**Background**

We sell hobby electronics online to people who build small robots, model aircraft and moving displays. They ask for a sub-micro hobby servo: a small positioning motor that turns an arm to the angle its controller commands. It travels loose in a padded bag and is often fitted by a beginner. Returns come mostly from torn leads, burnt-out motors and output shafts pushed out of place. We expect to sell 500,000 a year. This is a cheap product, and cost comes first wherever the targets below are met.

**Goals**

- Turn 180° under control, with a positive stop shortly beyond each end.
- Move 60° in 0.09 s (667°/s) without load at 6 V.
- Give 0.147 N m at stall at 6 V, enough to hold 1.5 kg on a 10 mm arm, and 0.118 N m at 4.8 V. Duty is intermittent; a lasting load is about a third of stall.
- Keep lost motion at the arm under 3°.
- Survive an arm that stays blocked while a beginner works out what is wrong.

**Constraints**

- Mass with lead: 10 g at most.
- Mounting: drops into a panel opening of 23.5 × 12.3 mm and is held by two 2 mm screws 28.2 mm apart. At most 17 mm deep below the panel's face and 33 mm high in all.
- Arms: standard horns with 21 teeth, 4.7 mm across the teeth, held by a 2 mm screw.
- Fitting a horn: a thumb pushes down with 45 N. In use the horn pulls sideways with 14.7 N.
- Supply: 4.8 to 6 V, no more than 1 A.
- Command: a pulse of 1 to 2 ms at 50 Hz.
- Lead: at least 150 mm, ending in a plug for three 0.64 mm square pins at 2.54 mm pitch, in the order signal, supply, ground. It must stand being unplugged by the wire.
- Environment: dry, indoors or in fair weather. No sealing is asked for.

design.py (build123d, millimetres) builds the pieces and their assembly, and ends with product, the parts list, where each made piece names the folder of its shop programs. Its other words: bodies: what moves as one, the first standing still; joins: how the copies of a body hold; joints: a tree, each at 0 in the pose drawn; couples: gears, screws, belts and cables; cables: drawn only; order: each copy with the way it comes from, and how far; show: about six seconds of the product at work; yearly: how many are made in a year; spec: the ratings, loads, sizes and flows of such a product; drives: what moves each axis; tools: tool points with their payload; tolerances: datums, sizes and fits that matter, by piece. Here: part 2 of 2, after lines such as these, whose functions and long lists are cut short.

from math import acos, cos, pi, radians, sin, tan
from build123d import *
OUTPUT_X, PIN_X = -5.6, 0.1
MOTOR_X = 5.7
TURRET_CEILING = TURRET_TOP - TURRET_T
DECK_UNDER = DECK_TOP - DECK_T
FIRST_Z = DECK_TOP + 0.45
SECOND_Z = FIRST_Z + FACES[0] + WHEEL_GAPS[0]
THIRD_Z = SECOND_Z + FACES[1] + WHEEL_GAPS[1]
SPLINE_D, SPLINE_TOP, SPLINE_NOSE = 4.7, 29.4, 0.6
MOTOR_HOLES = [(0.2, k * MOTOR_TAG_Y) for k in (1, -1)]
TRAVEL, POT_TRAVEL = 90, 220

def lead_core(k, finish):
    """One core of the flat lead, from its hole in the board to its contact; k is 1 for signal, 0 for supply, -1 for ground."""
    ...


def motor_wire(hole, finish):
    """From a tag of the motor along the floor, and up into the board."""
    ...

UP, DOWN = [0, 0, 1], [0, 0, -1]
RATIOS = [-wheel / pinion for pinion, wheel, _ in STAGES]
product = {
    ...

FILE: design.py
    # The output's range is the controller's; its lug meets the stops 5 degrees further on. Teeth, pin and bores are greased.
    "joints": [
        {"name": "output", "type": "hinge", "on": "case", "moves": "output", "at": [OUTPUT_X, 0, TURRET_CEILING], "axis": UP, "range": [-TRAVEL, TRAVEL]},
        {"name": "third gear", "type": "hinge", "on": "case", "moves": "third gear", "at": [PIN_X, 0, THIRD_Z], "axis": UP},
        {"name": "second gear", "type": "hinge", "on": "case", "moves": "second gear", "at": [OUTPUT_X, 0, SECOND_Z], "axis": UP},
        {"name": "first gear", "type": "hinge", "on": "case", "moves": "first gear", "at": [PIN_X, 0, FIRST_Z], "axis": UP},
        {"name": "rotor", "type": "hinge", "on": "case", "moves": "rotor", "at": [MOTOR_X, 0, DECK_UNDER], "axis": UP},
    ],
    "couples": [
        {"follows": "third gear", "drive": "output", "ratio": RATIOS[3], "between": ["Third gear-1", "Output gear-1"]},
        {"follows": "second gear", "drive": "third gear", "ratio": RATIOS[2], "between": ["Second gear-1", "Third gear-1"]},
        {"follows": "first gear", "drive": "second gear", "ratio": RATIOS[1], "between": ["First gear-1", "Second gear-1"]},
        {"follows": "rotor", "drive": "first gear", "ratio": RATIOS[0], "between": ["Motor pinion-1", "First gear-1"]},
    ],
    # Peak is the stall at 6 V, 0.9 mN m x 257 x 64%; 29000 rpm / 257 is 60 degrees in 0.09 s.
    # Rated is the stall at 4.8 V, as servos are sold; the duty is intermittent, and a lasting load is a third of stall
    "drives": [{"joint": "output", "by": ["Motor-1", "Motor rotor-1"], "rated": 0.118, "peak": 0.147, "speed": 667, "brake": False}],
    "tools": [{"on": "Output gear-1", "at": [OUTPUT_X, 0, SPLINE_TOP], "payload_kg": 1.5}],  # held at stall on a horn, 10 mm out; no horn is fitted, so the point is on the axis
    # Rail VIN: 4.8 to 6 V from the host, 0.8 A at stall, by the red and black cores (28 AWG) to J1.
    # Rail VDD: 4.3 V from the shunt regulator R6 and D1, 5 mA, for the controller U1 and the potentiometer.
    # Motor: across the bridge Q1 to Q4 (30 V), whose four gates U1 drives apart, by two white wires (32 AWG) from M1.
    # Potentiometer: across VDD, wiper to U1's converter, by its three pins in RV1.
    # Command: a 1 to 2 ms pulse at 50 Hz, by the white core through R1 to U1; R7 holds an open line low.
    # There is no brake, fuse or stop button: the drive stops when its pulses or its supply cease.
    # U1's program closes the position loop, shorts the motor to a stop before it reverses, and cuts a stall to a third after 8 s;
    # it is loaded through TP1 before the board is fitted.
    "cables": [
        lead_core(1, "white plastic"),
        lead_core(0, "#e01010 plastic"),
        lead_core(-1, "black plastic"),
        *[motor_wire(hole, "white plastic") for hole in MOTOR_HOLES],
    ],
    "order": [
        {"put": ["Middle case-1"]},
        {"group": "motor", "steps": [{"put": ["Motor-1", "Motor rotor-1"]}, {"put": ["Motor pinion-1"], "from": UP, "travel": 4}]},
        {"put": ["@motor"], "from": DOWN, "travel": 16},
        {"put": ["Potentiometer-1", "Potentiometer shaft-1"], "from": DOWN, "travel": 22},
        {"put": ["Potentiometer screw-1"], "from": DOWN, "travel": 12},
        {"put": ["Gear pin-1"], "from": UP, "travel": 12},
        {"put": ["First gear-1"], "from": UP, "travel": 11},
        {"put": ["Second gear-1"], "from": UP, "travel": 10},
        {"put": ["Third gear-1"], "from": UP, "travel": 8},
        {"put": ["Output gear-1"], "from": UP, "travel": 6},  # pressed home, with an anvil under the shaft's rivet
        {"put": ["Top cover-1"], "from": UP, "travel": 16},
        {"put": ["Control board-1"], "from": DOWN, "travel": 9},  # comes with its lead and wires; three pins and two motor tags are soldered on the open side
        {"put": ["Bottom cover-1"], "from": DOWN, "travel": 10},  # closes the jaws on the lead
        {"put": ["Case screw-1", "Case screw-2"], "from": DOWN, "travel": 22},
        {"put": ["Plug housing-1", "Plug contact-1", "Plug contact-2", "Plug contact-3"], "from": UP, "travel": 10},  # comes crimped and latched on the lead
    ],
    "show": [
        {"move": {"output": TRAVEL}, "seconds": 1.2},
        {"move": {"output": -TRAVEL}, "seconds": 2.2},
        {"move": {"output": TRAVEL / 2}, "seconds": 1.6},
        {"move": {"output": 0}, "seconds": 1.0},
    ],
    "spec": {
        "grams": 9,
        "volts": 6,
        "loads": [
            {"joint": "output", "newton_metres": 0.147},
            {"on": "Output gear-1", "newtons": 14.7, "way": [0, 1, 0], "at": [OUTPUT_X, 0, SPLINE_TOP]},  # the payload's pull on a horn
            {"on": "Output gear-1", "newtons": 45, "way": DOWN, "at": [OUTPUT_X, 0, SPLINE_TOP]},  # a thumb that fits a horn
        ],
    },
}
